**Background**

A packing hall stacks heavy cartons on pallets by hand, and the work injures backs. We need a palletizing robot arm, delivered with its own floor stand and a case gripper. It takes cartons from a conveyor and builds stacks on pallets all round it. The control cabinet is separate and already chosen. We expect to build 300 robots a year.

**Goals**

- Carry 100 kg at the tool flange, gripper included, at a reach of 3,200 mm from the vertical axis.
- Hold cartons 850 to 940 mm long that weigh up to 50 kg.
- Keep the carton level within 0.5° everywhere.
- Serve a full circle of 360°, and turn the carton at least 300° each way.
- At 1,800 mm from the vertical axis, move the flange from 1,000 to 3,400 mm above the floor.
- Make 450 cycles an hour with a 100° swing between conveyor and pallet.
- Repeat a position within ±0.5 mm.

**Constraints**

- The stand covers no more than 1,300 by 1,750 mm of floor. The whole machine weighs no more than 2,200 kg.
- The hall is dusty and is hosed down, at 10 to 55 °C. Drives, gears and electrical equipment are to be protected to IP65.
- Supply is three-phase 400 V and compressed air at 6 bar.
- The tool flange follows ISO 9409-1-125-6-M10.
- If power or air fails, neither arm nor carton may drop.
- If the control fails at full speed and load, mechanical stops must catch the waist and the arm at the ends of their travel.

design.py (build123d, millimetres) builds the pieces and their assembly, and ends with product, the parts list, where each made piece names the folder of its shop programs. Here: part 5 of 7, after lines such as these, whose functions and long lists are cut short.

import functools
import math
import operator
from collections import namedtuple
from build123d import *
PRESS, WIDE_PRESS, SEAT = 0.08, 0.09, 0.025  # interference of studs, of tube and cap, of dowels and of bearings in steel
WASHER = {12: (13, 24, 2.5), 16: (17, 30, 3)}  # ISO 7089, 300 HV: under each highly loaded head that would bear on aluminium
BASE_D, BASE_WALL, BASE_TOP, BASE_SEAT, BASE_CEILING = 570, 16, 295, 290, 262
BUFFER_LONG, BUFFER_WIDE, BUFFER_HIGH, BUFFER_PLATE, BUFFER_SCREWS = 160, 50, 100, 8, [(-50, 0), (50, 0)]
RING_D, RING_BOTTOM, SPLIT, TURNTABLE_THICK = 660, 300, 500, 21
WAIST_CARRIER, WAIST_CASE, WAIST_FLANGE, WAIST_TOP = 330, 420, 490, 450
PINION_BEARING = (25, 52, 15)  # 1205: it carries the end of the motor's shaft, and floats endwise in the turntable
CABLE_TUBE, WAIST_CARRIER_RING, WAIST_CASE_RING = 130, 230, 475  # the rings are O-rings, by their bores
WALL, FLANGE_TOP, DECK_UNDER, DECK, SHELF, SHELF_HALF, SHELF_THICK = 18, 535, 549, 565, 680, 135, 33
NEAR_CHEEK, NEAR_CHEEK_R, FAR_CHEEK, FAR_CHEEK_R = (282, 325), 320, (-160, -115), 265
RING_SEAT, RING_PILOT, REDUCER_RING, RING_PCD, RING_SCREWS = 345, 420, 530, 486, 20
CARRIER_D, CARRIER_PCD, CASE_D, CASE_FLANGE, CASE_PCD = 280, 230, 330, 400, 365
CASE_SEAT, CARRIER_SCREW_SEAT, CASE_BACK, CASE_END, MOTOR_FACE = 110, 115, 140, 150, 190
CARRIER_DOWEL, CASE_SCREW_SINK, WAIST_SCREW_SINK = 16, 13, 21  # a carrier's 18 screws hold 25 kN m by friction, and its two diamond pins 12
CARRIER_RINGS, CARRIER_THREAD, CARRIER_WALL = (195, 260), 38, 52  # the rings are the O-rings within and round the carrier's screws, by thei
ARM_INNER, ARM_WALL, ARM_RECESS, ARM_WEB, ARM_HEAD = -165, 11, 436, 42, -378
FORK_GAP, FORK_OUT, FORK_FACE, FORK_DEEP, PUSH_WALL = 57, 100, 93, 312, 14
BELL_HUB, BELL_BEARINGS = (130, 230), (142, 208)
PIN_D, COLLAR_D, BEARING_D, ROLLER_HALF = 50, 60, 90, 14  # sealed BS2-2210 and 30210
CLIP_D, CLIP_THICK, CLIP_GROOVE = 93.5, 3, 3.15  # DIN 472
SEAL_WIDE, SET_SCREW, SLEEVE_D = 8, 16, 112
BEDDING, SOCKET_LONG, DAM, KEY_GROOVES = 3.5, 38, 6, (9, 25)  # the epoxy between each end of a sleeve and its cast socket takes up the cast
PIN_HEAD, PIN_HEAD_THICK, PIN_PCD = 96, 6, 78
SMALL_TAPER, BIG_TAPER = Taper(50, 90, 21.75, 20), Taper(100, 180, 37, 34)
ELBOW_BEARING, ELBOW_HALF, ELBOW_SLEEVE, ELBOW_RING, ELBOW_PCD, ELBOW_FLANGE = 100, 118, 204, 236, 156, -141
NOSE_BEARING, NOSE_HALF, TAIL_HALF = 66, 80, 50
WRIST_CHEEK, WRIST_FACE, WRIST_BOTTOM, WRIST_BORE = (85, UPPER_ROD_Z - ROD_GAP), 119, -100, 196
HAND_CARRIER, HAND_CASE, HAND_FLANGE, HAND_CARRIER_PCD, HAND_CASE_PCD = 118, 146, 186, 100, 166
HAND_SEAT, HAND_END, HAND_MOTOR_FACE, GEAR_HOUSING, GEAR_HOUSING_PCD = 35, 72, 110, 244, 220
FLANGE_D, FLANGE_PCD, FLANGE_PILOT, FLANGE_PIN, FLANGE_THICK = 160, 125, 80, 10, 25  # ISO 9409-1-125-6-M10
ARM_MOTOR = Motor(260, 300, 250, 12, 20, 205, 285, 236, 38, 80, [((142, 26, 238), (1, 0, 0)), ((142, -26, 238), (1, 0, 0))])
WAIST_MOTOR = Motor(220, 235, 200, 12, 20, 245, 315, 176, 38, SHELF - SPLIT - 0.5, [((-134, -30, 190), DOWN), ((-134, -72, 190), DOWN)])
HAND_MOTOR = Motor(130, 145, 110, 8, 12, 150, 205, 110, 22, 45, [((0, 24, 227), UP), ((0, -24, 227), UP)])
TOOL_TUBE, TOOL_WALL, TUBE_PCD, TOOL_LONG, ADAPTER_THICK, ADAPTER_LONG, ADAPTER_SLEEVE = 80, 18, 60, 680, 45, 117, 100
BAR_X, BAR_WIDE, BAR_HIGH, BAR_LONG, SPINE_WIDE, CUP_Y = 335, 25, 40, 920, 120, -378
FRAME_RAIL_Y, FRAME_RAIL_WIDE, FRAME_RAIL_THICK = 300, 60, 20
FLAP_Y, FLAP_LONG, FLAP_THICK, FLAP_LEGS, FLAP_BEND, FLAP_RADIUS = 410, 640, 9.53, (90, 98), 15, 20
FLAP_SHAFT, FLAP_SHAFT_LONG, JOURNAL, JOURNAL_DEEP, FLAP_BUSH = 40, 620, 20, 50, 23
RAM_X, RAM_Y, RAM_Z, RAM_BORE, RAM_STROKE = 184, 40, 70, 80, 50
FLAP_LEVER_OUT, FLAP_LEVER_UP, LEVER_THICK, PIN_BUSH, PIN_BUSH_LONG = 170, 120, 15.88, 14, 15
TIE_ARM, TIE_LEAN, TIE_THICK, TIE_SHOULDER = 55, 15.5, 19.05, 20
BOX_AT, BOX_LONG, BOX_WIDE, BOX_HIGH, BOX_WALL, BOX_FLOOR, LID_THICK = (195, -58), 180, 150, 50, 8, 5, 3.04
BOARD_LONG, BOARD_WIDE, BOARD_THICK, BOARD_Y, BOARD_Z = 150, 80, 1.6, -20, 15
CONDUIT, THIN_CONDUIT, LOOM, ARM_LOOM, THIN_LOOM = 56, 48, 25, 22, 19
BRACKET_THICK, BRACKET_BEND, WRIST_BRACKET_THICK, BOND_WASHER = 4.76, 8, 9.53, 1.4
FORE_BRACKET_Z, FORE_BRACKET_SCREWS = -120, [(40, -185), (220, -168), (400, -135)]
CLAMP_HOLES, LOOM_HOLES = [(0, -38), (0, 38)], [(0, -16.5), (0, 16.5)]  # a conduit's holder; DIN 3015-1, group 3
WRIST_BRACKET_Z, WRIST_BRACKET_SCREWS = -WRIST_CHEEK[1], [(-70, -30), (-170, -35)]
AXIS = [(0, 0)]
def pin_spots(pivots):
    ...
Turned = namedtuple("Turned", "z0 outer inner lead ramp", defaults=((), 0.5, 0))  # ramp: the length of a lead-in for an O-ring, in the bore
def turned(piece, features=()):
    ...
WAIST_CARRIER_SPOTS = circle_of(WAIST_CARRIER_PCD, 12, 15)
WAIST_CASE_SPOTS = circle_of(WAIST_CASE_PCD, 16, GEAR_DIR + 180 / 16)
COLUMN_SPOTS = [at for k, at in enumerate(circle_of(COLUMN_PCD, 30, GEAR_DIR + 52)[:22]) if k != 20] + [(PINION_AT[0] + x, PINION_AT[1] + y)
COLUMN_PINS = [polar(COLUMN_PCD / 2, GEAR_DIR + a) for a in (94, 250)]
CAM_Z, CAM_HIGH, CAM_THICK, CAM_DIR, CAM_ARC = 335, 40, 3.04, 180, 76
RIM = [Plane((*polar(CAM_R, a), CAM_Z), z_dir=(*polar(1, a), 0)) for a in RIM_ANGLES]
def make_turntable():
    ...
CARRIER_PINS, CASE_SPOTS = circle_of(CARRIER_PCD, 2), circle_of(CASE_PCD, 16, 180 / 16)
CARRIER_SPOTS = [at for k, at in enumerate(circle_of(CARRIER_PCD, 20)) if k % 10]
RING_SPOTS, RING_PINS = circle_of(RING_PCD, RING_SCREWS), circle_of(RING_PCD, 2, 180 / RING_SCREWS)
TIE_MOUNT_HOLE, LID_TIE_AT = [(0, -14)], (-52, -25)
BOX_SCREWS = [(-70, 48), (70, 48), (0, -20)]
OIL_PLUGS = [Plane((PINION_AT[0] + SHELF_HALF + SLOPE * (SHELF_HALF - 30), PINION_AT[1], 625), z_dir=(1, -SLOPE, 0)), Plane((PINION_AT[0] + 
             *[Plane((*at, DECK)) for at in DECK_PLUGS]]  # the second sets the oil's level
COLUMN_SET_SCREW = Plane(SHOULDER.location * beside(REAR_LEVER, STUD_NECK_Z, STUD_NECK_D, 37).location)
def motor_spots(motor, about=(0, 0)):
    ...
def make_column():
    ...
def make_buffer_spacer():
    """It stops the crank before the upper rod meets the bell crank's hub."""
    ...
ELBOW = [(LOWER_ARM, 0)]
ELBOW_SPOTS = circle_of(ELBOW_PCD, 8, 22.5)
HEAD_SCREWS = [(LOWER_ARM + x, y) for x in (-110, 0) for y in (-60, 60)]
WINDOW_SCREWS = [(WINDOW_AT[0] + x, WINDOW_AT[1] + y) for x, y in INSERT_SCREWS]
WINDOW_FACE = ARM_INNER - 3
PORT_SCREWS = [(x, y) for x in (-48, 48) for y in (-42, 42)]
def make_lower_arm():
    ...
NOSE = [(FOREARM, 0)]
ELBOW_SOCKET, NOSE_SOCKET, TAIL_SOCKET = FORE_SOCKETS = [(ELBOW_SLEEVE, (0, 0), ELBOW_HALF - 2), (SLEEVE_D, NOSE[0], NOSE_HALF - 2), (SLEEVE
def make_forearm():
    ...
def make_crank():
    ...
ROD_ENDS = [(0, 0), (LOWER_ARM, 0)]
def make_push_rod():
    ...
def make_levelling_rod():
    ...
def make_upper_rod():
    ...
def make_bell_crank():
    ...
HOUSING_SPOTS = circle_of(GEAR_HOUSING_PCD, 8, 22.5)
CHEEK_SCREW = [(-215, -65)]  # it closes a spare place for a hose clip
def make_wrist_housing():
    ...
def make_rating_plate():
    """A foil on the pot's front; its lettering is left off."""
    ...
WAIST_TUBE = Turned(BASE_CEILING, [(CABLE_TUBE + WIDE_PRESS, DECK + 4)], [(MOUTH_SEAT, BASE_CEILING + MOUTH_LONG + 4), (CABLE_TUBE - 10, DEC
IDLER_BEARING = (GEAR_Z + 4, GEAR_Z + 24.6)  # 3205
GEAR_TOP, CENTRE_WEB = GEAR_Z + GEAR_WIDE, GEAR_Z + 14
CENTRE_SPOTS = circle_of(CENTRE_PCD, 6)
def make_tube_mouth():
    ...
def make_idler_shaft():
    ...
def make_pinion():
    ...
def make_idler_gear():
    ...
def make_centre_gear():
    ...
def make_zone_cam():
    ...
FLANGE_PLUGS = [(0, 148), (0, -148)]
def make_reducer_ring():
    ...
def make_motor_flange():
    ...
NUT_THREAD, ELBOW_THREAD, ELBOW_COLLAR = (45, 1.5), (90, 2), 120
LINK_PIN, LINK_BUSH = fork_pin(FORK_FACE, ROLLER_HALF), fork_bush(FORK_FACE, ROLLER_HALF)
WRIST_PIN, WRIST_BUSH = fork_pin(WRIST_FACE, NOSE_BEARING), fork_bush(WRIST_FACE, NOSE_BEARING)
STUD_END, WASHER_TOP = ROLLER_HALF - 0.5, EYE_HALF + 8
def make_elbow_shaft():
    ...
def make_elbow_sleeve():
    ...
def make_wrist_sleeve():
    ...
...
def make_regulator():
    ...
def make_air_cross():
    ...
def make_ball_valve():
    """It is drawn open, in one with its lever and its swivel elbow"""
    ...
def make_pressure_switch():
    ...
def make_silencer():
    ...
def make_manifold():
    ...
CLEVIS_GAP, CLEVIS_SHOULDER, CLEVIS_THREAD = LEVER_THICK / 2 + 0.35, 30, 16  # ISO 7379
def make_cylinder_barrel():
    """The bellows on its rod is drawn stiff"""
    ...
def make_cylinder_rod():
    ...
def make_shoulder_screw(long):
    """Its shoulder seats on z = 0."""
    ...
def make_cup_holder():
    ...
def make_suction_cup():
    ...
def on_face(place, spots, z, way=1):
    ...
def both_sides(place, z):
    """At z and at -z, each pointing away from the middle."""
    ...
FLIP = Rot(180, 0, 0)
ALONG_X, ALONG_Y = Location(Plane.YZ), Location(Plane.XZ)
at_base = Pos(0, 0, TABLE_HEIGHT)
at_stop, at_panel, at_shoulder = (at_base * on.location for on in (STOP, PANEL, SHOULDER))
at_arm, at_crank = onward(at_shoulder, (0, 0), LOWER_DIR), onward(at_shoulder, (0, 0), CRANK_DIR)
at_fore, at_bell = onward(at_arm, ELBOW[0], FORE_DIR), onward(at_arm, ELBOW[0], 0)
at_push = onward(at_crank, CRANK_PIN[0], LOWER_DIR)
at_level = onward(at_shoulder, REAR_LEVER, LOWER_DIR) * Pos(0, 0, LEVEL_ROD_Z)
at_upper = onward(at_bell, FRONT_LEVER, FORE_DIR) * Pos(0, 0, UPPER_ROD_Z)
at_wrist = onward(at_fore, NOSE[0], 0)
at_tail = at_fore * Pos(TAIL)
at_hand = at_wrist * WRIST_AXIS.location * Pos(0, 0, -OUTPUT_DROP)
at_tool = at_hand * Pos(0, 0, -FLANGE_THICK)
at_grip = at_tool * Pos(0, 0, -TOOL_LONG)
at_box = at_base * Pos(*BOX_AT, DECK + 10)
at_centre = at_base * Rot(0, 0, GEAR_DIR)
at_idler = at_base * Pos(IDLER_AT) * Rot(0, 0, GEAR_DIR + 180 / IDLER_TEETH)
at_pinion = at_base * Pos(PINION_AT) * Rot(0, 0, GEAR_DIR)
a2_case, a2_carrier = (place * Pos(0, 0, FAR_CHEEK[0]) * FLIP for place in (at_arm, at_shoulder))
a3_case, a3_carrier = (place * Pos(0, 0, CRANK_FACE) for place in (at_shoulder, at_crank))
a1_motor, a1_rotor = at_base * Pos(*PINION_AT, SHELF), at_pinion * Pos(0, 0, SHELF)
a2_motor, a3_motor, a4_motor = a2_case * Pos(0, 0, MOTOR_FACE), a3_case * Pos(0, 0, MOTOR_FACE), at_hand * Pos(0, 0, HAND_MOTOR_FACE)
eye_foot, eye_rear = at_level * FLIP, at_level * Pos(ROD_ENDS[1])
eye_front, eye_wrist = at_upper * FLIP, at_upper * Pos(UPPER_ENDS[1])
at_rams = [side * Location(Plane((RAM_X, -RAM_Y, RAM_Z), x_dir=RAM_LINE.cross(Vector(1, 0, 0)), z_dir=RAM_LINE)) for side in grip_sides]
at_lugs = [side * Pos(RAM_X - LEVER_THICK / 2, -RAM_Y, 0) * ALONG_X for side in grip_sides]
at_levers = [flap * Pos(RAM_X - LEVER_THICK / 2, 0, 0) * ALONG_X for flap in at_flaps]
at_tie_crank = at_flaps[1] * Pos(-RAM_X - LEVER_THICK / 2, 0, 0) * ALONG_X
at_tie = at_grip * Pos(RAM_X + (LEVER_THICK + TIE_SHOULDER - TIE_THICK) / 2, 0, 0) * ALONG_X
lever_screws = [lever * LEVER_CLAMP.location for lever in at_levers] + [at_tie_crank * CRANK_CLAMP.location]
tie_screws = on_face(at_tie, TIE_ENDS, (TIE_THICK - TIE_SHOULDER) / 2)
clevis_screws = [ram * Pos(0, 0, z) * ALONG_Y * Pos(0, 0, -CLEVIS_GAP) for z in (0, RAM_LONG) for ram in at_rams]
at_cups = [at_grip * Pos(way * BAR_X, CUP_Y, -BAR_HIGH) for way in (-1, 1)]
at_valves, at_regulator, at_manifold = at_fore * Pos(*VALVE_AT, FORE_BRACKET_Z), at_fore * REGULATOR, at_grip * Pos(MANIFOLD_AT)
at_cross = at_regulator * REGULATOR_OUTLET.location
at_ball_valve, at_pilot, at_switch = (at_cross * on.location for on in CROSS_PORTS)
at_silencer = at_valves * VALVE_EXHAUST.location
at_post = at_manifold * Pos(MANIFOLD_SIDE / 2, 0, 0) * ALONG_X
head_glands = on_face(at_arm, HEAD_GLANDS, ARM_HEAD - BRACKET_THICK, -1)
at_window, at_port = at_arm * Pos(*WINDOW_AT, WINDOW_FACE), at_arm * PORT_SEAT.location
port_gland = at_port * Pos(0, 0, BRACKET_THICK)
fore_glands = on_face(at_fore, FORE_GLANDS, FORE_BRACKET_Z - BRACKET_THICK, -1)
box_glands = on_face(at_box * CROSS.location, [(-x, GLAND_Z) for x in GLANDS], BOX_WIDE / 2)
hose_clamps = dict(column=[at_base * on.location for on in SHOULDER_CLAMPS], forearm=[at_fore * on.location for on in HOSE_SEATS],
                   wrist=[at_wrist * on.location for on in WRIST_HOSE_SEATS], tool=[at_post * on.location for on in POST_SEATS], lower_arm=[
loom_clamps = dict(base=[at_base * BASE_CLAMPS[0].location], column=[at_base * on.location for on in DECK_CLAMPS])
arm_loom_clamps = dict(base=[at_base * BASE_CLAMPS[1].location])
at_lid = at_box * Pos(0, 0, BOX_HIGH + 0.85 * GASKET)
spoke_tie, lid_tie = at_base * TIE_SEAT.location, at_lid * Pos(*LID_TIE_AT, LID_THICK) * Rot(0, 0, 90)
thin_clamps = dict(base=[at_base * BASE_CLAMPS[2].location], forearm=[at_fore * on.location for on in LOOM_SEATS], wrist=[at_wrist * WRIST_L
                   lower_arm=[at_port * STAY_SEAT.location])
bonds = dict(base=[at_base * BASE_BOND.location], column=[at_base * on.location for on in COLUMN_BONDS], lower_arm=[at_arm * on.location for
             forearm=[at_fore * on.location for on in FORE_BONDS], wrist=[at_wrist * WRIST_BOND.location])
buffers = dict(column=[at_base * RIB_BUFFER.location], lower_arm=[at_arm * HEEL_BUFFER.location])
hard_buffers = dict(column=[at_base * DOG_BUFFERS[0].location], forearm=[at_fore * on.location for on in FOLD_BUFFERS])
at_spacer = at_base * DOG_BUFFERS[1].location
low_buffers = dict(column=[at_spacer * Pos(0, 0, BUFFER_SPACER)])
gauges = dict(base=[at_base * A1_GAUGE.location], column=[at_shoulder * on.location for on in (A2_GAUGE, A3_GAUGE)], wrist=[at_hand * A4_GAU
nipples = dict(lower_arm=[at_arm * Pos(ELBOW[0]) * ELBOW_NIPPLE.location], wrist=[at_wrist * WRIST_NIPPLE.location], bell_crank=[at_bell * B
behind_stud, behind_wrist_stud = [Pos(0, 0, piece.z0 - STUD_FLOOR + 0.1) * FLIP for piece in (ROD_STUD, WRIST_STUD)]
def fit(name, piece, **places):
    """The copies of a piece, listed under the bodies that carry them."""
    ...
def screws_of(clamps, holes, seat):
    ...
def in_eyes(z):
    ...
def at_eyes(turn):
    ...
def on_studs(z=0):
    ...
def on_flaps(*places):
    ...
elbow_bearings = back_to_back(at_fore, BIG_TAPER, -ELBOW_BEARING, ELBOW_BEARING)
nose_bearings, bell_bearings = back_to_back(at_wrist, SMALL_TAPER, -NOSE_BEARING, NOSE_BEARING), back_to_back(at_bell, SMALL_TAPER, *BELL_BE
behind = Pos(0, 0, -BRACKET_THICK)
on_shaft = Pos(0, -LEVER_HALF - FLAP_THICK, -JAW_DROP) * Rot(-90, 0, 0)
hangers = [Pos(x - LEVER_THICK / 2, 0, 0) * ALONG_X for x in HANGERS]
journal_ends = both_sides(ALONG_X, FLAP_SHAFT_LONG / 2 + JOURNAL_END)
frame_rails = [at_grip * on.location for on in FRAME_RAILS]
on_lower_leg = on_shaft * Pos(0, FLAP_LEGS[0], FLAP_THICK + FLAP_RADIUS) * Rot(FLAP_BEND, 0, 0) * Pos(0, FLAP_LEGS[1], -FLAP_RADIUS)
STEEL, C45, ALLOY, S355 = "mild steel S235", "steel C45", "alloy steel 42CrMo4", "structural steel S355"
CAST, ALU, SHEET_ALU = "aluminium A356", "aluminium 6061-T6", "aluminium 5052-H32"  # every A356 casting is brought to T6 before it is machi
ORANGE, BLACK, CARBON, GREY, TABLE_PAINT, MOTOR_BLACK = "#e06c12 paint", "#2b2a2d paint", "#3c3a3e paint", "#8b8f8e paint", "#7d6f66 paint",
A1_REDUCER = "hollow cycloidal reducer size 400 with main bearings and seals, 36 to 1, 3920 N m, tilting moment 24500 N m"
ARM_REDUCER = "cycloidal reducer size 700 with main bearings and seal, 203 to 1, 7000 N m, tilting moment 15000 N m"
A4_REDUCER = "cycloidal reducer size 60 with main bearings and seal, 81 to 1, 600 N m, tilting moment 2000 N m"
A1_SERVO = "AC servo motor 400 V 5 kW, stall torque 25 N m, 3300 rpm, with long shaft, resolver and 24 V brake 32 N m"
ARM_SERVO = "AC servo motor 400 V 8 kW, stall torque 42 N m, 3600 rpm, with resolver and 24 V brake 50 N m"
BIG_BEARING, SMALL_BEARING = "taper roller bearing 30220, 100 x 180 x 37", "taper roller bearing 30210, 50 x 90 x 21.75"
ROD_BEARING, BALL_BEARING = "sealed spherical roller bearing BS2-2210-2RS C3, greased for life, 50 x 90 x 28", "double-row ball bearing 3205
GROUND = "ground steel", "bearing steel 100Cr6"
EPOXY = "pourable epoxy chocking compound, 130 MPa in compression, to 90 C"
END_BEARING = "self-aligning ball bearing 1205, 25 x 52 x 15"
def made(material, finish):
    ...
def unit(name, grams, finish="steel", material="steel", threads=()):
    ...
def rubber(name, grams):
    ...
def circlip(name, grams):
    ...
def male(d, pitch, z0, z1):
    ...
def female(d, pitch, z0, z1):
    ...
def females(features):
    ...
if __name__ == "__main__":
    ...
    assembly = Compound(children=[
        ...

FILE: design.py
        *fit("Tube mouth", make_tube_mouth(), base=on_face(at_base, AXIS, WAIST_TUBE.z0, -1) + on_face(at_base, AXIS, WAIST_TUBE.outer[0][1])),  # Tube mouth
        *fit("A1 reducer carrier", make_waist_carrier(), base=at_base),  # A1 reducer carrier
        *fit("A1 reducer case", make_waist_case(), column=at_base),  # A1 reducer case
        *fit("A1 reducer input", make_waist_input(), centre_gear=at_centre),  # A1 reducer input
        *fit("A1 O-ring", make_face_ring(WAIST_CASE_RING), column=on_face(at_base, AXIS, WAIST_TOP)),  # A1 O-ring
        *fit("A1 carrier O-ring", make_face_ring(WAIST_CARRIER_RING), base=on_face(at_base, AXIS, BASE_SEAT, -1)),  # A1 carrier O-ring
        *fit("A1 carrier screw", make_cap_screw(16, 60), base=on_face(at_base, WAIST_CARRIER_SPOTS, BASE_CEILING, -1)),  # A1 carrier screw
        *fit("Case washer", make_washer(16), column=on_face(at_base, WAIST_CASE_SPOTS, SPLIT - WAIST_SCREW_SINK) + on_face(a3_motor, CASE_SPOTS, -CASE_SCREW_SINK),
             lower_arm=on_face(a2_motor, CASE_SPOTS, -CASE_SCREW_SINK)),  # Case washer
        *fit("A1 case screw", make_cap_screw(16, 60), column=on_face(at_base, WAIST_CASE_SPOTS, SPLIT - WAIST_SCREW_SINK + WASHER[16][2])),  # A1 case screw
        *fit("Turntable", make_turntable(), column=at_base),  # Turntable
        *fit("Zone cam", make_zone_cam(), column=at_base),  # Zone cam
        *fit("Rim screw", make_cap_screw(8, 12), column=[at_base * on.location * Pos(0, 0, CAM_THICK * (k < 3)) for k, on in enumerate(RIM)]),  # Rim screw
        *fit("Centre gear", make_centre_gear(), centre_gear=at_centre),  # Centre gear
        *fit("Centre gear screw", make_cap_screw(8, 30), centre_gear=on_face(at_centre, CENTRE_SPOTS, CENTRE_WEB)),  # Centre gear screw
        *fit("Idler shaft", make_idler_shaft(), column=at_idler),  # Idler shaft
        *fit("Idler gear", make_idler_gear(), idler=at_idler),  # Idler gear
        *fit("Idler bearing inner", bearing_ring(25, 52, 10.3, True), column=at_idler * Pos(0, 0, sum(IDLER_BEARING) / 2)),  # Idler bearing inner
        *fit("Idler bearing outer", bearing_ring(25, 52, 10.3, False), idler=at_idler * Pos(0, 0, sum(IDLER_BEARING) / 2)),  # Idler bearing outer
        *fit("Idler circlip", make_circlip(55, 4.5, 2), idler=at_idler * Pos(0, 0, IDLER_BEARING[1])),  # Idler circlip
        *fit("Pinion bearing inner", bearing_ring(*PINION_BEARING[:2], PINION_BEARING[2] / 2, True), A1_rotor=at_pinion * Pos(0, 0, SPLIT - PINION_BEARING[2] / 2)),  # Pinion bearing inner
        *fit("Pinion bearing outer", bearing_ring(*PINION_BEARING[:2], PINION_BEARING[2] / 2, False), column=at_pinion * Pos(0, 0, SPLIT - PINION_BEARING[2] / 2)),  # Pinion bearing outer
        *fit("End washer", ring(11, 34, 0, 3), column=at_idler * Pos(0, 0, IDLER_BEARING[1]), A1_rotor=at_pinion * Pos(0, 0, SPLIT - PINION_BEARING[2]) * FLIP),  # End washer
        *fit("End screw, thread lock", make_cap_screw(10, 20),
             column=at_idler * Pos(0, 0, IDLER_BEARING[1] + 3), A1_rotor=at_pinion * Pos(0, 0, SPLIT - PINION_BEARING[2] - 3) * FLIP),  # End screw, thread lock
        *fit("Pinion", make_pinion(), A1_rotor=at_pinion),  # Pinion
        *fit("Column dowel", ring(0, 12 + SEAT, 0, 28, 0.5), column=on_face(at_base, COLUMN_PINS, SPLIT - 14) + on_face(at_shoulder, RING_PINS, NEAR_CHEEK[1] - 14)),  # Column dowel
        *fit("Column", make_column(), column=at_base),  # Column
        *fit("Column washer", make_washer(12), column=on_face(at_base, COLUMN_SPOTS, SPLIT - TURNTABLE_THICK, -1)),  # Column washer
        *fit("Column screw", make_cap_screw(12, 45), column=on_face(at_base, COLUMN_SPOTS, SPLIT - TURNTABLE_THICK - WASHER[12][2], -1)),  # Column screw
        *fit("Tube seal", ring(CABLE_TUBE, CABLE_TUBE + 30, 0, 12), column=at_base * Pos(0, 0, DECK - 12)),  # Tube seal
        *fit("Oil plug", hexagon_head(12, 12, 15, 6),
             column=[at_base * on.location for on in OIL_PLUGS] + on_face(a3_motor, FLANGE_PLUGS, 0), lower_arm=on_face(a2_motor, FLANGE_PLUGS, 0), wrist=[at_hand * on.location for on in HAND_PLUGS]),  # Oil plug
        *fit("Buffer", make_buffer(), **buffers),  # Buffer
        *fit("Buffer screw", make_cap_screw(8, 25), **screws_of(buffers, BUFFER_SCREWS, BUFFER_PLATE)),  # Buffer screw
        *fit("Hard buffer", make_buffer(), **hard_buffers),  # Hard buffer
        *fit("Hard buffer screw", make_cap_screw(8, 25), **screws_of(hard_buffers, BUFFER_SCREWS, BUFFER_PLATE)),  # Hard buffer screw
        *fit("Buffer spacer", make_buffer_spacer(), column=at_spacer),  # Buffer spacer
        *fit("Low buffer", make_buffer(), **low_buffers),  # Low buffer
        *fit("Low buffer screw", make_cap_screw(8, 35), **screws_of(low_buffers, BUFFER_SCREWS, BUFFER_PLATE)),  # Low buffer screw
        *fit("Gauge cartridge", make_gauge_cartridge(), **gauges),  # Gauge cartridge
        *fit("Grease nipple", make_grease_nipple(), **nipples),  # Grease nipple
        *fit("A1 motor housing", make_motor_housing(WAIST_MOTOR), column=a1_motor),  # A1 motor housing
        *fit("A1 motor stator", make_motor_stator(WAIST_MOTOR), column=a1_motor),  # A1 motor stator
        *fit("A1 motor brake", make_motor_brake(WAIST_MOTOR), column=a1_motor),  # A1 motor brake
        *fit("A1 motor resolver", make_motor_resolver(WAIST_MOTOR), column=a1_motor),  # A1 motor resolver
        *fit("A1 motor rotor", make_motor_rotor(WAIST_MOTOR, WAIST_KEY), A1_rotor=a1_rotor),  # A1 motor rotor
        *fit("A1 key", make_key(*WAIST_KEY), A1_rotor=a1_rotor * key_place(WAIST_MOTOR, WAIST_KEY)),  # A1 key
        *fit("Motor screw", make_cap_screw(12, 40),
             column=on_face(a1_motor, motor_spots(WAIST_MOTOR), WAIST_MOTOR.flange) + on_face(a3_motor, motor_spots(ARM_MOTOR), ARM_MOTOR.flange), lower_arm=on_face(a2_motor, motor_spots(ARM_MOTOR), ARM_MOTOR.flange)),  # Motor screw
        *fit("Reducer ring", make_reducer_ring(), column=at_shoulder),  # Reducer ring
        *fit("Ring washer", make_washer(12), column=on_face(at_shoulder, RING_SPOTS, RING_SEAT - 5)),  # Ring washer
        *fit("Ring screw", make_cap_screw(12, 45), column=on_face(at_shoulder, RING_SPOTS, RING_SEAT - 2.5)),  # Ring screw
        *fit("Arm reducer carrier", make_arm_carrier(), column=a2_carrier, crank=a3_carrier),  # Arm reducer carrier
        *fit("Arm reducer case", make_arm_case(), lower_arm=a2_case, column=a3_case),  # Arm reducer case
        *fit("Arm reducer input", make_input_gear(COLLAR_D, ARM_MOTOR, MOTOR_FACE, ARM_KEY), A2_rotor=a2_case, A3_rotor=a3_case),  # Arm reducer input
        *fit("Arm O-ring", make_o_ring(CASE_D), lower_arm=a2_case * Pos(0, 0, CASE_BACK + 5), column=a3_case * Pos(0, 0, CASE_BACK + 5)),  # Arm O-ring
        *fit("Inner carrier O-ring", make_face_ring(CARRIER_RINGS[0]), column=a2_carrier * FLIP, crank=a3_carrier * FLIP),  # Inner carrier O-ring
        *fit("Outer carrier O-ring", make_face_ring(CARRIER_RINGS[1]), column=a2_carrier * FLIP, crank=a3_carrier * FLIP),  # Outer carrier O-ring
        *fit("Carrier dowel", make_carrier_dowel(), column=on_face(a2_carrier, CARRIER_PINS, 0), crank=on_face(a3_carrier, CARRIER_PINS, 0)),  # Carrier dowel

        *fit("Arm carrier screw", make_cap_screw(16, 150),
             column=on_face(a2_carrier, CARRIER_SPOTS, CARRIER_SCREW_SEAT), crank=on_face(a3_carrier, CARRIER_SPOTS, CARRIER_SCREW_SEAT)),  # Arm carrier screw
        *fit("Motor flange", make_motor_flange(), lower_arm=a2_case, column=a3_case),  # Motor flange
        *fit("Arm case screw", make_cap_screw(16, 110), **screws_of(dict(lower_arm=[a2_motor], column=[a3_motor]), CASE_SPOTS, WASHER[16][2] - CASE_SCREW_SINK)),  # Arm case screw
        *fit("Input seal", ring(COLLAR_D, BEARING_D, 0, 8), lower_arm=a2_motor * Pos(0, 0, -18), column=a3_motor * Pos(0, 0, -18)),  # Input seal
        *fit("Arm motor housing", make_motor_housing(ARM_MOTOR), lower_arm=a2_motor, column=a3_motor),  # Arm motor housing
        *fit("Arm motor stator", make_motor_stator(ARM_MOTOR), lower_arm=a2_motor, column=a3_motor),  # Arm motor stator
        *fit("Arm motor brake", make_motor_brake(ARM_MOTOR), lower_arm=a2_motor, column=a3_motor),  # Arm motor brake
        *fit("Arm motor resolver", make_motor_resolver(ARM_MOTOR), lower_arm=a2_motor, column=a3_motor),  # Arm motor resolver
        *fit("Arm motor rotor", make_motor_rotor(ARM_MOTOR, ARM_KEY), A2_rotor=a2_motor, A3_rotor=a3_motor),  # Arm motor rotor
        *fit("Arm key", make_key(*ARM_KEY), A2_rotor=a2_motor * key_place(ARM_MOTOR, ARM_KEY), A3_rotor=a3_motor * key_place(ARM_MOTOR, ARM_KEY)),  # Arm key
        *fit("Lower arm", make_lower_arm(), lower_arm=at_arm),  # Lower arm
        *fit("Crank", make_crank(), crank=at_crank),  # Crank
        *fit("Elbow shaft", make_elbow_shaft(), lower_arm=at_arm * Pos(ELBOW[0])),  # Elbow shaft
        *fit("Elbow screw", make_cap_screw(16, 50), lower_arm=on_face(at_arm * Pos(ELBOW[0]), ELBOW_SPOTS, ELBOW_FLANGE)),  # Elbow screw
        *fit("Forearm", make_forearm(), forearm=at_fore),  # Forearm
        *fit("Elbow sleeve", make_elbow_sleeve(), forearm=at_fore),  # Elbow sleeve
        *fit("Wrist sleeve", make_wrist_sleeve(), forearm=at_fore * Pos(NOSE[0])),  # Wrist sleeve
        *fit("Tail sleeve", make_tail_sleeve(), forearm=at_tail),  # Tail sleeve
        *fit("Elbow dam", make_dam(ELBOW_SLEEVE), forearm=both_sides(at_fore, ELBOW_SOCKET[2] - SOCKET_LONG)),  # Elbow dam
        *fit("Sleeve dam", make_dam(SLEEVE_D), forearm=[p for _, at, half in FORE_SOCKETS[1:] for p in both_sides(at_fore * Pos(at), half - SOCKET_LONG)]),  # Sleeve dam
        *fit("Elbow bedding", make_bedding(*ELBOW_SOCKET), forearm=both_sides(at_fore, 0)),  # Elbow bedding
        *fit("Wrist bedding", make_bedding(*NOSE_SOCKET), forearm=both_sides(at_fore * Pos(NOSE[0]), 0)),  # Wrist bedding
        *fit("Tail bedding", make_bedding(*TAIL_SOCKET), forearm=both_sides(at_tail, 0)),  # Tail bedding
        *fit("Elbow bearing cup", make_elbow_taper_outer_ring(), forearm=elbow_bearings),  # Elbow bearing cup
        *fit("Elbow bearing cone", make_elbow_taper_inner_ring(), lower_arm=elbow_bearings),  # Elbow bearing cone
        *fit("Elbow spacer", make_elbow_spacer(), lower_arm=at_arm * Pos(ELBOW[0])),  # Elbow spacer
        *fit("Elbow seal", ring(ELBOW_COLLAR, BIG_TAPER.outside, 0, 12), forearm=both_sides(at_fore, ELBOW_BEARING + 3)),  # Elbow seal
        *fit("Elbow nut", make_slotted_nut(ELBOW_THREAD[0], ELBOW_COLLAR, 26), lower_arm=at_fore * Pos(0, 0, ELBOW_BEARING)),  # Elbow nut
        *fit("Pivot bearing cup", make_pivot_taper_outer_ring(), forearm=nose_bearings, bell_crank=bell_bearings),  # Pivot bearing cup
        *fit("Pivot bearing cone", make_pivot_taper_inner_ring(), wrist=nose_bearings, lower_arm=bell_bearings),  # Pivot bearing cone
        *fit("Wrist spacer", make_wrist_spacer(), wrist=at_wrist),  # Wrist spacer
        *fit("Bell crank spacer", make_bell_crank_spacer(), lower_arm=at_bell * Pos(0, 0, sum(BELL_BEARINGS) / 2)),  # Bell crank spacer
        *fit("Pivot seal", ring(COLLAR_D, BEARING_D, 0, SEAL_WIDE), forearm=both_sides(at_wrist, NOSE_HALF - SEAL_WIDE - 2), bell_crank=at_bell * Pos(0, 0, BELL_HUB[0] + 2)),  # Pivot seal
        *fit("Lock nut", make_slotted_nut(NUT_THREAD[0], 65, 10),
             push_rod=on_face(at_push, ROD_ENDS, LINK_BUSH.z0, -1), wrist=on_face(at_wrist, AXIS, WRIST_BUSH.z0, -1), lower_arm=at_bell * Pos(0, 0, BELL_BEARINGS[1])),  # Lock nut
        *fit("Push rod", make_push_rod(), push_rod=at_push),  # Push rod
        *fit("Link pin", make_link_pin(), push_rod=on_face(at_push, ROD_ENDS, 0)),  # Link pin
        *fit("Link bush", make_link_bush(), push_rod=on_face(at_push, ROD_ENDS, 0)),  # Link bush
        *fit("Dust ring", make_dust_ring(), crank=both_sides(at_push, 0), forearm=both_sides(at_tail, 0)),  # Dust ring
        *fit("Eye ring", make_eye_ring(), **at_eyes(Location())),  # Eye ring
        *fit("Thrust ring", make_thrust_ring(), **at_eyes(FLIP)),  # Thrust ring
        *fit("Rod bearing outer", bearing_ring(PIN_D, BEARING_D, ROLLER_HALF, False),
             levelling_rod=[eye_foot, eye_rear], upper_rod=[eye_front, eye_wrist], crank=at_push, forearm=at_tail),  # Rod bearing outer
        *fit("Rod bearing inner", bearing_ring(PIN_D, BEARING_D, ROLLER_HALF, True), **on_studs(), push_rod=[at_push, at_tail]),  # Rod bearing inner
        *fit("Rod circlip", make_circlip(CLIP_D, 7, CLIP_THICK), **in_eyes(ROLLER_HALF), crank=both_sides(at_push, ROLLER_HALF), forearm=both_sides(at_tail, ROLLER_HALF)),  # Rod circlip
        *fit("Levelling rod", make_levelling_rod(), levelling_rod=at_level),  # Levelling rod
        *fit("Upper rod", make_upper_rod(), upper_rod=at_upper),  # Upper rod
        *fit("Bell crank", make_bell_crank(), bell_crank=at_bell),  # Bell crank
        *fit("Bell crank cap", make_bell_crank_cap(), bell_crank=at_bell),  # Bell crank cap
        *fit("Column stud", make_column_stud(), column=eye_foot),  # Column stud
        *fit("Rod stud", make_rod_stud(), bell_crank=[eye_rear, eye_front]),  # Rod stud
        *fit("Wrist stud", make_wrist_stud(), wrist=eye_wrist),  # Wrist stud
        *fit("Stud screw, thread lock", make_countersunk_screw(12, 35), bell_crank=[eye_rear * behind_stud, eye_front * behind_stud], wrist=eye_wrist * behind_wrist_stud),  # Stud screw, thread lock
        *fit("Stud set screw", make_set_screw(), column=at_base * COLUMN_SET_SCREW.location),  # Stud set screw
        *fit("Locking washer", make_locking_washer(), **on_studs()),  # Locking washer
        *fit("Washer screw, thread lock", make_countersunk_screw(12, 35), **on_studs(WASHER_TOP - 0.1)),  # Washer screw, thread lock
        *fit("Wrist housing", make_wrist_housing(), wrist=at_wrist),  # Wrist housing
        *fit("Rating plate", make_rating_plate(), wrist=at_wrist),  # Rating plate
        *fit("Cheek screw", make_cap_screw(6, 12), wrist=on_face(at_wrist, CHEEK_SCREW, WRIST_CHEEK[1])),  # Cheek screw
        *fit("Wrist pin", make_wrist_pin(), wrist=at_wrist),  # Wrist pin
        *fit("Pin screw, thread lock", make_countersunk_screw(6, 20), push_rod=on_face(at_push, pin_spots(ROD_ENDS), FORK_FACE + PIN_HEAD_THICK - 0.1),
             wrist=on_face(at_wrist, pin_spots(AXIS), WRIST_FACE + PIN_HEAD_THICK - 0.1)),  # Pin screw, thread lock
        *fit("Wrist bush", make_wrist_bush(), wrist=at_wrist),  # Wrist bush
        *fit("Wrist gear housing", make_wrist_gear_housing(), wrist=at_hand),  # Wrist gear housing
        *fit("Gear housing screw", make_cap_screw(10, 60), wrist=on_face(at_hand, HOUSING_SPOTS, HAND_SEAT + 30, -1)),  # Gear housing screw
        *fit("Gauge holder", make_gauge_holder(), wrist=gauges["wrist"]),  # Gauge holder
        *fit("Holder screw", make_cap_screw(6, 70), wrist=on_face(gauges["wrist"][0] * HOLDER_TOP.location, HOLDER_SCREWS, HOLDER_Y[1] - HOLDER_Y[0])),  # Holder screw
        *fit("A4 reducer carrier", make_hand_carrier(), tool=at_hand),  # A4 reducer carrier
        *fit("A4 reducer case", make_hand_case(), wrist=at_hand),  # A4 reducer case
        *fit("A4 reducer input", make_input_gear(35, HAND_MOTOR, HAND_MOTOR_FACE, HAND_KEY), A4_rotor=at_hand),  # A4 reducer input
        *fit("A4 O-ring", make_o_ring(HAND_CASE), wrist=at_hand * Pos(0, 0, HAND_END - 6)),  # A4 O-ring
        *fit("A4 seal", ring(35, 52, 0, 7), wrist=a4_motor * Pos(0, 0, -15)),  # A4 seal
        *fit("A4 reducer screw", make_cap_screw(8, 30), wrist=on_face(at_hand, HAND_CASE_SPOTS, 21, -1), tool=on_face(at_tool, HAND_CARRIER_SPOTS, 9, -1)),  # A4 reducer screw
        *fit("A4 motor housing", make_motor_housing(HAND_MOTOR), wrist=a4_motor),  # A4 motor housing
        *fit("A4 motor stator", make_motor_stator(HAND_MOTOR), wrist=a4_motor),  # A4 motor stator
        *fit("A4 motor brake", make_motor_brake(HAND_MOTOR), wrist=a4_motor),  # A4 motor brake
        *fit("A4 motor resolver", make_motor_resolver(HAND_MOTOR), wrist=a4_motor),  # A4 motor resolver
        *fit("A4 motor rotor", make_motor_rotor(HAND_MOTOR, HAND_KEY), A4_rotor=a4_motor),  # A4 motor rotor
        *fit("A4 key", make_key(*HAND_KEY), A4_rotor=a4_motor * key_place(HAND_MOTOR, HAND_KEY)),  # A4 key
        *fit("A4 motor screw", make_cap_screw(8, 25), wrist=on_face(a4_motor, motor_spots(HAND_MOTOR), HAND_MOTOR.flange)),  # A4 motor screw
        *fit("Tool flange", make_tool_flange(), tool=at_hand),  # Tool flange
        *fit("Flange dowel", ring(0, FLANGE_PIN, 0, 20, 0.5), tool=on_face(at_tool, FLANGE_PIN_AT, -10)),  # Flange dowel
        *fit("Tool adapter", make_tool_adapter(), tool=at_tool),  # Tool adapter
        *fit("Adapter screw", make_cap_screw(10, 35), tool=on_face(at_tool, FLANGE_SPOTS, 25 - ADAPTER_THICK, -1)),  # Adapter screw
        *fit("Tool tube", make_tool_tube(), tool=at_grip),  # Tool tube
        *fit("Tube screw, thread lock", make_cap_screw(8, 45), tool=on_face(at_grip, TUBE_SPOTS, -SPINE_THICK, -1) + on_face(at_tool, TUBE_SPOTS, TUBE_SCREW_Z)),  # Tube screw, thread lock
        *fit("Tube dowel", ring(0, 8 + SEAT, 0, 20, 0.5), tool=on_face(at_grip, TUBE_PINS, -10) + on_face(at_grip, TUBE_PINS, TUBE_LONG - 10)),  # Tube dowel
        *fit("Sleeve screw, thread lock", make_countersunk_screw(12, 25), tool=[at_tool * on.location * Pos(0, 0, -0.1) for on in SLEEVE_SEATS]),  # Sleeve screw, thread lock
        *fit("Gripper spine", make_gripper_spine(), tool=at_grip),  # Gripper spine
        *fit("Cylinder lug", make_cylinder_lug(), tool=at_lugs),  # Cylinder lug
        *fit("Lug screw", make_cap_screw(8, 45), tool=on_face(at_grip, LUG_SPOTS, -SPINE_THICK, -1)),  # Lug screw
        *fit("Gripper bar", make_gripper_bar(), tool=[at_grip * Pos(way * BAR_X, 0, 0) for way in (-1, 1)]),  # Gripper bar
        *fit("Bar screw", make_cap_screw(10, 50), tool=[p for way in (-1, 1) for p in on_face(at_grip * ALONG_X, SPINE_SCREWS, way * (SPINE_HALF + BAR_WIDE), way)]),  # Bar screw
        *fit("Frame rail", make_frame_rail(), tool=frame_rails),  # Frame rail
        *fit("Rail screw", make_cap_screw(8, 40), **screws_of(dict(tool=frame_rails), FRAME_RAIL_SCREWS, FRAME_RAIL_THICK)),  # Rail screw
        *fit("Flap bush", turned(Turned(-1.5, [(30, 0), (FLAP_BUSH + 2 * SEAT, 20)], [(JOURNAL + 0.04, 20)], 0.3)),
             tool=[p for way in (-1, 1) for p in on_face(at_grip * ALONG_X, [(y, -BAR_HIGH / 2) for y in (-FLAP_Y, FLAP_Y)], way * SPINE_HALF, way)]),  # Flap bush
        *fit("Flap shaft", make_flap_shaft(), **on_flaps(Location())),  # Flap shaft
        *fit("Flap journal", make_flap_journal(), **on_flaps(*both_sides(ALONG_X, FLAP_SHAFT_LONG / 2))),  # Flap journal
        *fit("Journal washer", ring(10.5, 40, 0, 5, 0.5), **on_flaps(*journal_ends)),  # Journal washer
        *fit("Journal screw, thread lock", make_cap_screw(10, 20), **on_flaps(*[end * Pos(0, 0, 5) for end in journal_ends])),  # Journal screw, thread lock
        *fit("Jaw hanger", make_jaw_hanger(), **on_flaps(*hangers)),  # Jaw hanger
        *fit("Hanger screw", make_cap_screw(8, 50), **on_flaps(*[hanger * CRANK_CLAMP.location for hanger in hangers])),  # Hanger screw
        *fit("Flap jaw", make_flap_jaw(), **on_flaps(on_shaft)),  # Flap jaw
        *fit("Jaw screw", make_cap_screw(8, 25), **on_flaps(*on_face(on_shaft, JAW_SPOTS, 0, -1))),  # Jaw screw
        *fit("Flap pad", make_flap_pad(), **on_flaps(on_lower_leg)),  # Flap pad
        *fit("Flap lever", make_flap_lever(), near_flap=at_levers[0], far_flap=at_levers[1]),  # Flap lever
        *fit("Tie crank", make_tie_crank(), far_flap=at_tie_crank),  # Tie crank
        *fit("Lever screw", make_cap_screw(8, 50), near_flap=lever_screws[0], far_flap=lever_screws[1:]),  # Lever screw
        *fit("Tie bar", make_tie_bar(), tie_bar=at_tie),  # Tie bar
        *fit("Tie screw", make_shoulder_screw(TIE_SHOULDER), near_flap=tie_screws[0], far_flap=tie_screws[1]),  # Tie screw
        *fit("Pin bush", ring(12.02, PIN_BUSH + 2 * SEAT, -PIN_BUSH_LONG / 2, PIN_BUSH_LONG / 2, 0.3),
             tool=[lug * Pos(0, RAM_Z, LEVER_THICK / 2) for lug in at_lugs], **on_flaps(Pos(RAM_X, *LEVER_TIP) * ALONG_X), tie_bar=on_face(at_tie, TIE_ENDS, TIE_THICK / 2)),  # Pin bush
        *fit("Cylinder barrel", make_cylinder_barrel(), near_barrel=at_rams[0], far_barrel=at_rams[1]),  # Cylinder barrel
        *fit("Cylinder rod", make_cylinder_rod(), near_piston=at_rams[0], far_piston=at_rams[1]),  # Cylinder rod
        *fit("Clevis screw", make_shoulder_screw(CLEVIS_SHOULDER), **dict(zip(("near_barrel", "far_barrel", "near_piston", "far_piston"), clevis_screws))),  # Clevis screw
        *fit("Cup holder", make_cup_holder(), tool=at_cups),  # Cup holder
        *fit("Suction cup", make_suction_cup(), tool=[place * Pos(0, 0, -48) for place in at_cups]),  # Suction cup
        *fit("Air manifold", make_manifold(), tool=at_manifold),  # Air manifold
        *fit("Manifold screw", make_cap_screw(8, 40), tool=on_face(at_manifold, MANIFOLD_SCREWS, -SPINE_THICK, -1)),  # Manifold screw
        *fit("Hose post", make_hose_post(), tool=at_post),  # Hose post
        *fit("Board box", make_board_box(), column=at_box),  # Board box
        *fit("Sealing washer", ring(6.7, 11, 0, 1), column=on_face(at_box, BOX_SCREWS, BOX_FLOOR)),  # Sealing washer
        *fit("Box screw", make_cap_screw(6, 16), column=on_face(at_box, BOX_SCREWS, BOX_FLOOR + 1)),  # Box screw
        *fit("Standoff", make_standoff(), column=on_face(at_box, STANDOFF_SPOTS, BOX_FLOOR)),  # Standoff
        *fit("Resolver board", make_resolver_board(), column=at_box * Pos(0, BOARD_Y, BOARD_Z)),  # Resolver board
        *fit("Board screw", make_cap_screw(3, 6), column=on_face(at_box, STANDOFF_SPOTS, BOARD_Z + BOARD_THICK)),  # Board screw
        *fit("Box gland", hexagon_head(12, 8, 15, 5, 7, 14), column=box_glands),  # Box gland
        *fit("Box gasket", make_box_gasket(), column=at_box * Pos(0, 0, BOX_HIGH)),  # Box gasket
        *fit("Box lid", make_box_lid(), column=at_lid),  # Box lid
        *fit("Lid screw", make_cap_screw(4, 12), column=on_face(at_box, LID_SCREWS, BOX_HIGH + 0.85 * GASKET + LID_THICK)),  # Lid screw
        *fit("Window insert", make_window_insert(), lower_arm=at_window),  # Window insert
        *fit("Insert washer", ring(6.4, 12, 0, 1.6), lower_arm=on_face(at_arm, WINDOW_SCREWS, WINDOW_FACE + BRACKET_THICK)),  # Insert washer
        *fit("Insert screw", make_cap_screw(6, 20), lower_arm=on_face(at_arm, WINDOW_SCREWS, WINDOW_FACE + BRACKET_THICK + 1.6)),  # Insert screw
        *fit("Head cover", make_head_cover(), lower_arm=at_arm * Pos(0, 0, ARM_HEAD - BRACKET_THICK)),  # Head cover
        *fit("Head cover screw", make_cap_screw(6, 16), lower_arm=on_face(at_arm, HEAD_SCREWS, ARM_HEAD - BRACKET_THICK, -1)),  # Head cover screw
        *fit("Port cover", make_port_cover(), lower_arm=at_port),  # Port cover
        *fit("Port cover screw", make_cap_screw(6, 16), lower_arm=on_face(at_port, PORT_SCREWS, BRACKET_THICK)),  # Port cover screw
        *fit("Port gland", hexagon_head(LOOM_THREAD, 14, 36, 6, 19.5, 20), lower_arm=port_gland),  # Port gland
        *fit("Port gland nut", make_gland_nut(LOOM_THREAD, 41), lower_arm=at_port),  # Port gland nut
        *fit("Valve bracket", make_valve_bracket(), forearm=at_fore * Pos(0, 0, FORE_BRACKET_Z - BRACKET_THICK)),  # Valve bracket
        *fit("Wrist bracket", make_wrist_bracket(), wrist=at_wrist * Pos(0, 0, WRIST_PLATE)),  # Wrist bracket
        *fit("Bracket screw", make_cap_screw(8, 20),
             forearm=on_face(at_fore, FORE_BRACKET_SCREWS, FORE_BRACKET_Z - BRACKET_THICK, -1), wrist=on_face(at_wrist, WRIST_BRACKET_SCREWS, WRIST_PLATE, -1), tool=on_face(at_post, HOSE_POST_SCREWS, WRIST_BRACKET_THICK)),  # Bracket screw
        *fit("Valve box", make_valve_box(), forearm=at_valves),  # Valve box
        *fit("Valve slice", make_valve_slice(), forearm=on_face(at_valves, [(x, 0) for x in VALVE_SLICES], VALVE_BASE)),  # Valve slice
        *fit("Silencer", make_silencer(), forearm=at_silencer),  # Silencer
        *fit("Filter regulator", make_regulator(), forearm=at_regulator),  # Filter regulator
        *fit("Air cross", make_air_cross(), forearm=at_cross),  # Air cross
        *fit("Ball valve", make_ball_valve(), forearm=at_ball_valve),  # Ball valve
        *fit("Pilot fitting", hexagon_head(PIPE, PIPE_DEEP, 19, 8, dome=10), forearm=at_pilot),  # Pilot fitting
        *fit("Pressure switch", make_pressure_switch(), forearm=at_switch),  # Pressure switch
        *fit("Valve screw", make_cap_screw(6, 16), forearm=on_face(at_valves, VALVE_SCREWS, -BRACKET_THICK, -1) + on_face(at_regulator, REGULATOR_SCREWS, -BRACKET_THICK, -1)),  # Valve screw
        *fit("Hose gland", hexagon_head(HOSE_THREAD, 14, 70, 10, THIN_CONDUIT, 24), lower_arm=head_glands[0], forearm=fore_glands[0]),  # Hose gland
        *fit("Hose gland nut", make_gland_nut(HOSE_THREAD, 72), lower_arm=head_glands[0] * behind, forearm=fore_glands[0] * behind),  # Hose gland nut
        *fit("Loom gland", hexagon_head(LOOM_THREAD, 14, 36, 6, 18, 20), lower_arm=head_glands[1], forearm=fore_glands[1]),  # Loom gland
        *fit("Loom gland nut", make_gland_nut(LOOM_THREAD, 41), lower_arm=head_glands[1] * behind, forearm=fore_glands[1] * behind),  # Loom gland nut
        *fit("Conduit clamp", make_clamp(CONDUIT, CLAMP_HOLES), **hose_clamps),  # Conduit clamp
        *fit("Conduit clamp screw", make_cap_screw(6, 55), **screws_of(hose_clamps, CLAMP_HOLES, CLAMP_SEAT[CONDUIT])),  # Conduit clamp screw
        *fit("Loom clamp", make_clamp(LOOM, LOOM_HOLES), **loom_clamps),  # Loom clamp
        *fit("Loom clamp screw", make_cap_screw(6, 30), **screws_of(loom_clamps, LOOM_HOLES, CLAMP_SEAT[LOOM])),  # Loom clamp screw
        *fit("Arm loom clamp", make_clamp(ARM_LOOM, LOOM_HOLES), **arm_loom_clamps),  # Arm loom clamp
        *fit("Arm loom clamp screw", make_cap_screw(6, 30), **screws_of(arm_loom_clamps, LOOM_HOLES, CLAMP_SEAT[ARM_LOOM])),  # Arm loom clamp screw
        *fit("Cable clamp", make_clamp(THIN_LOOM, LOOM_HOLES), **thin_clamps),  # Cable clamp

        *fit("Cable clamp screw", make_cap_screw(6, 30), **screws_of(thin_clamps, LOOM_HOLES, CLAMP_SEAT[THIN_LOOM])),  # Cable clamp screw
        *fit("Bonding washer", ring(6.4, 14, 0, BOND_WASHER), **bonds),  # Bonding washer
        *fit("Bonding screw", make_cap_screw(6, 12), **screws_of(bonds, AXIS, BOND_WASHER)),  # Bonding screw
        *fit("Tie mount", make_tie_mount(), column=spoke_tie),  # Tie mount
        *fit("Tie mount screw", make_cap_screw(4, 12), column=on_face(spoke_tie, TIE_MOUNT_HOLE, 3)),  # Tie mount screw
        *fit("Tie pad", make_tie_pad(), column=lid_tie),  # Tie pad
    ])

    pieces = {
        "Table foot": made(STEEL, TABLE_PAINT),
        "Table leg": made(STEEL, TABLE_PAINT),
        "Long beam": made(STEEL, TABLE_PAINT),
        "Cross beam": made(STEEL, TABLE_PAINT),
        "Gusset": made(STEEL, TABLE_PAINT),
        "Apron": made(STEEL, TABLE_PAINT),
        "Table plate": made(STEEL, TABLE_PAINT),
        "Lifting lug": made(S355, "zinc steel"),
        "Lifting lug screw": {"bought": "ISO4762 M12x35", "finish": "zinc steel"},
        "Locating pin": unit("hardened locating pin DIN 6321 B, 20 g6 x 30, shank 16", 112),
        "Sword pin": unit("hardened flattened locating pin DIN 6321 C, 20 g6 x 30, shank 16", 86),
        "Base": made("ductile iron", BLACK),  # GJS-500-7: the ears of the waist stop take a blow
        "Floor plate": made(STEEL, "zinc steel"),
        "Floor screw": {"bought": "ISO4762 M6x12"},
        "Drain plug": unit("magnetic drain plug M20 x 1.5 with seal", 65, "zinc steel", threads=[male(20, 1.5, 0, -14)]),
        "Foot bolt": {"bought": "ISO4017 M24x80", "finish": "blackened steel"},
        "Fork pocket": made(STEEL, GREY),
        "Pocket strap": made(STEEL, GREY),
        "Strap screw": {"bought": "ISO4762 M16x50"},
        "Stop rod": made(ALLOY, "blackened steel"),
        "Stop dog": made(ALLOY, "blackened steel"),
        "Waist buffer": rubber("polyurethane ring buffer 140 x 140 for a 50 mm rod, 6.1 kJ at 200 kN and 71 mm", 2240),
        "Stop shim": unit("shim ring DIN 988 50 x 63 x 2, chosen to suit the cast ear", 18),
        "Stop cap": made(C45, "#9fb0bd paint"),
        "Stop cap screw": unit("countersunk socket screw ISO 10642 M20 x 50, 10.9", 150, "zinc steel", threads=[male(20, 2.5, -10.2, -50)]),
        "Stop hood": made(STEEL, BLACK),
        "Hood screw": {"bought": "ISO4762 M6x12", "finish": "blackened steel"},
        "Connector panel": made(STEEL, BLACK),
        "Earth washer": unit("toothed contact washer M8", 2, "zinc steel"),
        "Earth screw": {"bought": "ISO4017 M8x16"},
        "Panel screw": {"bought": "ISO4762 M6x16"},
        "Motor socket": unit("modular heavy-duty bulkhead connector 10 B, 12 contacts and 2 leading earth contacts, 690 V 40 A, coded", 210, GREY, "aluminium"),
        "Socket screw": {"bought": "ISO4762 M4x10"},
        "Signal socket": unit("M23 bulkhead connector, 12 contacts, coded", 60, "nickel", "brass", [male(20, 1.5, 0, -12)]),
        "Air inlet": unit("bulkhead push-in fitting 12 mm", 50, "nickel", "brass", [male(20, 1.5, 0, -12)]),
        "Cable tube": made(STEEL, "blackened steel"),
        "Tube mouth": made("acetal (POM)", "black plastic"),
        "A1 reducer carrier": unit(A1_REDUCER, 58000, threads=females(WAIST_CARRIER_HOLES)),
        "A1 reducer case": unit(A1_REDUCER, 52000, threads=females(WAIST_CASE_HOLES)),
        "A1 reducer input": unit(A1_REDUCER, 10000, threads=females(WAIST_INPUT_HOLES)),
        "A1 O-ring": rubber("O-ring 475 x 3 NBR", 13),
        "A1 carrier O-ring": rubber("O-ring 230 x 3 NBR", 6),
        "A1 carrier screw": {"bought": "ISO4762 M16x60 10.9"},
        "Case washer": {"bought": "ISO7089 M16", "finish": ORANGE},  # 300 HV
        "A1 case screw": {"bought": "ISO4762 M16x60 8.8"},
        "Turntable": made(CAST, ORANGE),
        "Zone cam": made(STEEL, "#6c6a6c paint"),
        "Rim screw": {"bought": "ISO4762 M8x12", "finish": ORANGE},
        "Centre gear": made(ALLOY, "steel"),
        "Centre gear screw": {"bought": "ISO4762 M8x30"},
        "Idler shaft": made(ALLOY, "steel"),
        "Idler gear": made(ALLOY, "steel"),
        "Idler bearing inner": unit(BALL_BEARING, 85),
        "Idler bearing outer": unit(BALL_BEARING, 95),
        "Idler circlip": circlip("bore circlip DIN 472 52 x 2", 8),
        "Pinion bearing inner": unit(END_BEARING, 70),
        "Pinion bearing outer": unit(END_BEARING, 70),
        "End washer": unit("large washer DIN 440 M10", 19, "zinc steel"),
        "End screw, thread lock": {"bought": "ISO4762 M10x20"},
        "Pinion": made(ALLOY, "steel"),
        "Column dowel": unit("hardened dowel pin ISO 8734 12 x 28", 25),
        "Column": made(CAST, ORANGE),
        "Column washer": {"bought": "ISO7089 M12"},  # 300 HV
        "Column screw": {"bought": "ISO4762 M12x45 8.8"},
        "Tube seal": rubber("rotary shaft seal 130 x 160 x 12 NBR", 130),
        "Oil plug": unit("screw plug M12 x 1.5 with seal", 18, "zinc steel", threads=[male(12, 1.5, 0, -12)]),
        "Buffer": rubber("polyurethane block buffer 160 x 50 x 100 on a steel plate, 3.1 kJ at 140 kN and 50 mm", 1340),
        "Buffer screw": {"bought": "ISO4762 M8x25"},
        "Hard buffer": rubber("polyurethane block buffer 160 x 50 x 100, 55 Shore D, on a steel plate, 3.1 kJ at 200 kN and 31 mm", 1340),
        "Hard buffer screw": {"bought": "ISO4762 M8x25"},
        "Buffer spacer": made(STEEL, "zinc steel"),
        "Low buffer": rubber("polyurethane block buffer 160 x 50 x 100, 55 Shore D, on a steel plate, 3.1 kJ at 200 kN and 31 mm", 1340),
        "Low buffer screw": {"bought": "ISO4762 M8x35"},
        "Gauge cartridge": unit("mastering gauge cartridge M12 x 1.5, with sprung feeler and cap", 60, "zinc steel", threads=[male(12, 1.5, 0, -16)]),
        "Grease nipple": unit("grease nipple DIN 71412 A, M10 x 1", 7, "zinc steel", threads=[male(10, 1, 0, -5.5)]),
        "A1 motor housing": unit(A1_SERVO, 12000, MOTOR_BLACK, "aluminium"),
        "A1 motor stator": unit(A1_SERVO, 14000, "copper"),
        "A1 motor brake": unit(A1_SERVO, 2500),
        "A1 motor resolver": unit(A1_SERVO, 200),
        "A1 motor rotor": unit(A1_SERVO, 9000, threads=females(WAIST_SHAFT_HOLE)),
        "A1 key": unit("parallel key DIN 6885 A 8 x 7 x 32", 13),
        "Motor screw": {"bought": "ISO4762 M12x40"},
        "Reducer ring": made(CAST, ORANGE),
        "Ring washer": {"bought": "ISO7089 M12", "finish": ORANGE},
        "Ring screw": {"bought": "ISO4762 M12x45", "finish": ORANGE},
        "Arm reducer carrier": unit(ARM_REDUCER, 62000),
        "Arm reducer case": unit(ARM_REDUCER, 31000, ORANGE),
        "Arm reducer input": unit(ARM_REDUCER, 2800),
        "Arm O-ring": rubber("O-ring 322 x 3 NBR", 9),
        "Inner carrier O-ring": rubber("O-ring 195 x 3 NBR", 5),
        "Outer carrier O-ring": rubber("O-ring 260 x 3 NBR", 7),
        "Carrier dowel": unit("hardened diamond locating pin 16 x 70, lands 15.75", 90),
        "Arm carrier screw": {"bought": "ISO4762 M16x150 10.9"},
        "Motor flange": made(CAST, ORANGE),
        "Arm case screw": {"bought": "ISO4762 M16x110 8.8", "finish": ORANGE},
        "Input seal": rubber("rotary shaft seal 60 x 90 x 8 FKM", 45),
        "Arm motor housing": unit(ARM_SERVO, 15000, MOTOR_BLACK, "aluminium"),
        "Arm motor stator": unit(ARM_SERVO, 19500, "copper"),
        "Arm motor brake": unit(ARM_SERVO, 5000),
        "Arm motor resolver": unit(ARM_SERVO, 200),
        "Arm motor rotor": unit(ARM_SERVO, 12500),
        "Arm key": unit("parallel key DIN 6885 A 10 x 8 x 63", 38),
        "Lower arm": made(CAST, ORANGE),
        "Crank": made(CAST, ORANGE),
        "Elbow shaft": made(ALLOY, "blackened steel"),
        "Elbow screw": {"bought": "ISO4762 M16x50"},
        "Forearm": made(CAST, CARBON),
        "Elbow sleeve": made(ALU, "aluminium"),
        "Wrist sleeve": made(ALU, "aluminium"),
        "Tail sleeve": made(ALU, "aluminium"),
        "Elbow dam": rubber("ring of closed-cell EPDM sponge cord 6 x 8, bore 200", 12),
        "Sleeve dam": rubber("ring of closed-cell EPDM sponge cord 6 x 8, bore 108", 7),
        "Elbow bedding": unit(EPOXY, 170, CARBON, "resin"),
        "Wrist bedding": unit(EPOXY, 95, CARBON, "resin"),
        "Tail bedding": unit(EPOXY, 95, CARBON, "resin"),
        "Elbow bearing cup": unit(BIG_BEARING, 1204, *GROUND),
        "Elbow bearing cone": unit(BIG_BEARING, 2446, *GROUND),
        "Elbow spacer": made(C45, "steel"),
        "Elbow seal": rubber("rotary shaft seal 120 x 180 x 12 NBR", 220),
        "Elbow nut": unit("precision lock nut M90 x 2, 120 x 26, with locking pegs", 950, "blackened steel", threads=[female(*ELBOW_THREAD, 26, 0)]),
        "Pivot bearing cup": unit(SMALL_BEARING, 178, *GROUND),
        "Pivot bearing cone": unit(SMALL_BEARING, 362, *GROUND),
        "Wrist spacer": made(C45, "steel"),
        "Bell crank spacer": made(C45, "steel"),
        "Pivot seal": rubber("rotary shaft seal 60 x 90 x 8 NBR", 42),
        "Lock nut": unit("slotted lock nut KM9, M45 x 1.5, with thread lock", 120, "zinc steel", threads=[female(*NUT_THREAD, 10, 0)]),
        "Push rod": made(CAST, ORANGE),
        "Link pin": made(ALLOY, ORANGE),
        "Link bush": made(C45, "blackened steel"),
        "Dust ring": made("acetal (POM)", "black plastic"),
        "Eye ring": made("acetal (POM)", "black plastic"),
        "Thrust ring": made("acetal (POM)", "black plastic"),
        "Rod bearing outer": unit(ROD_BEARING, 290),
        "Rod bearing inner": unit(ROD_BEARING, 410),
        "Rod circlip": circlip("bore circlip DIN 472 90 x 3", 38),
        "Levelling rod": made(CAST, ORANGE),
        "Upper rod": made(CAST, CARBON),
        "Bell crank": made(CAST, ORANGE),
        "Bell crank cap": made(ALU, ORANGE),
        "Column stud": made(ALLOY, ORANGE),
        "Rod stud": made(ALLOY, "blackened steel"),
        "Wrist stud": made(ALLOY, "blackened steel"),
        "Stud screw, thread lock": {"bought": "ISO10642 M12x35", "finish": ORANGE},
        "Stud set screw": unit("dog point set screw ISO 4028 M10 x 16, with thread lock", 7, "blackened steel", threads=[male(10, 1.5, SET_SCREW, 2.75)]),
        "Locking washer": made(C45, ORANGE),
        "Washer screw, thread lock": {"bought": "ISO10642 M12x35", "finish": ORANGE},
        "Wrist housing": made(CAST, ORANGE),
        "Rating plate": unit("self-adhesive aluminium rating plate 90 x 54", 6, "aluminium", "aluminium"),
        "Cheek screw": {"bought": "ISO4762 M6x12"},
        "Wrist pin": made(ALLOY, ORANGE),
        "Pin screw, thread lock": {"bought": "ISO10642 M6x20", "finish": ORANGE},
        "Wrist bush": made(C45, "blackened steel"),
        "Wrist gear housing": made(ALU, ORANGE),
        "Gear housing screw": {"bought": "ISO4762 M10x60"},
        "Gauge holder": made(ALU, "aluminium"),
        "Holder screw": {"bought": "ISO4762 M6x70"},
        "A4 reducer carrier": unit(A4_REDUCER, 4800, threads=females(HAND_CARRIER_HOLES)),
        "A4 reducer case": unit(A4_REDUCER, 3700, ORANGE),
        "A4 reducer input": unit(A4_REDUCER, 450),
        "A4 O-ring": rubber("O-ring 140 x 3 NBR", 4),
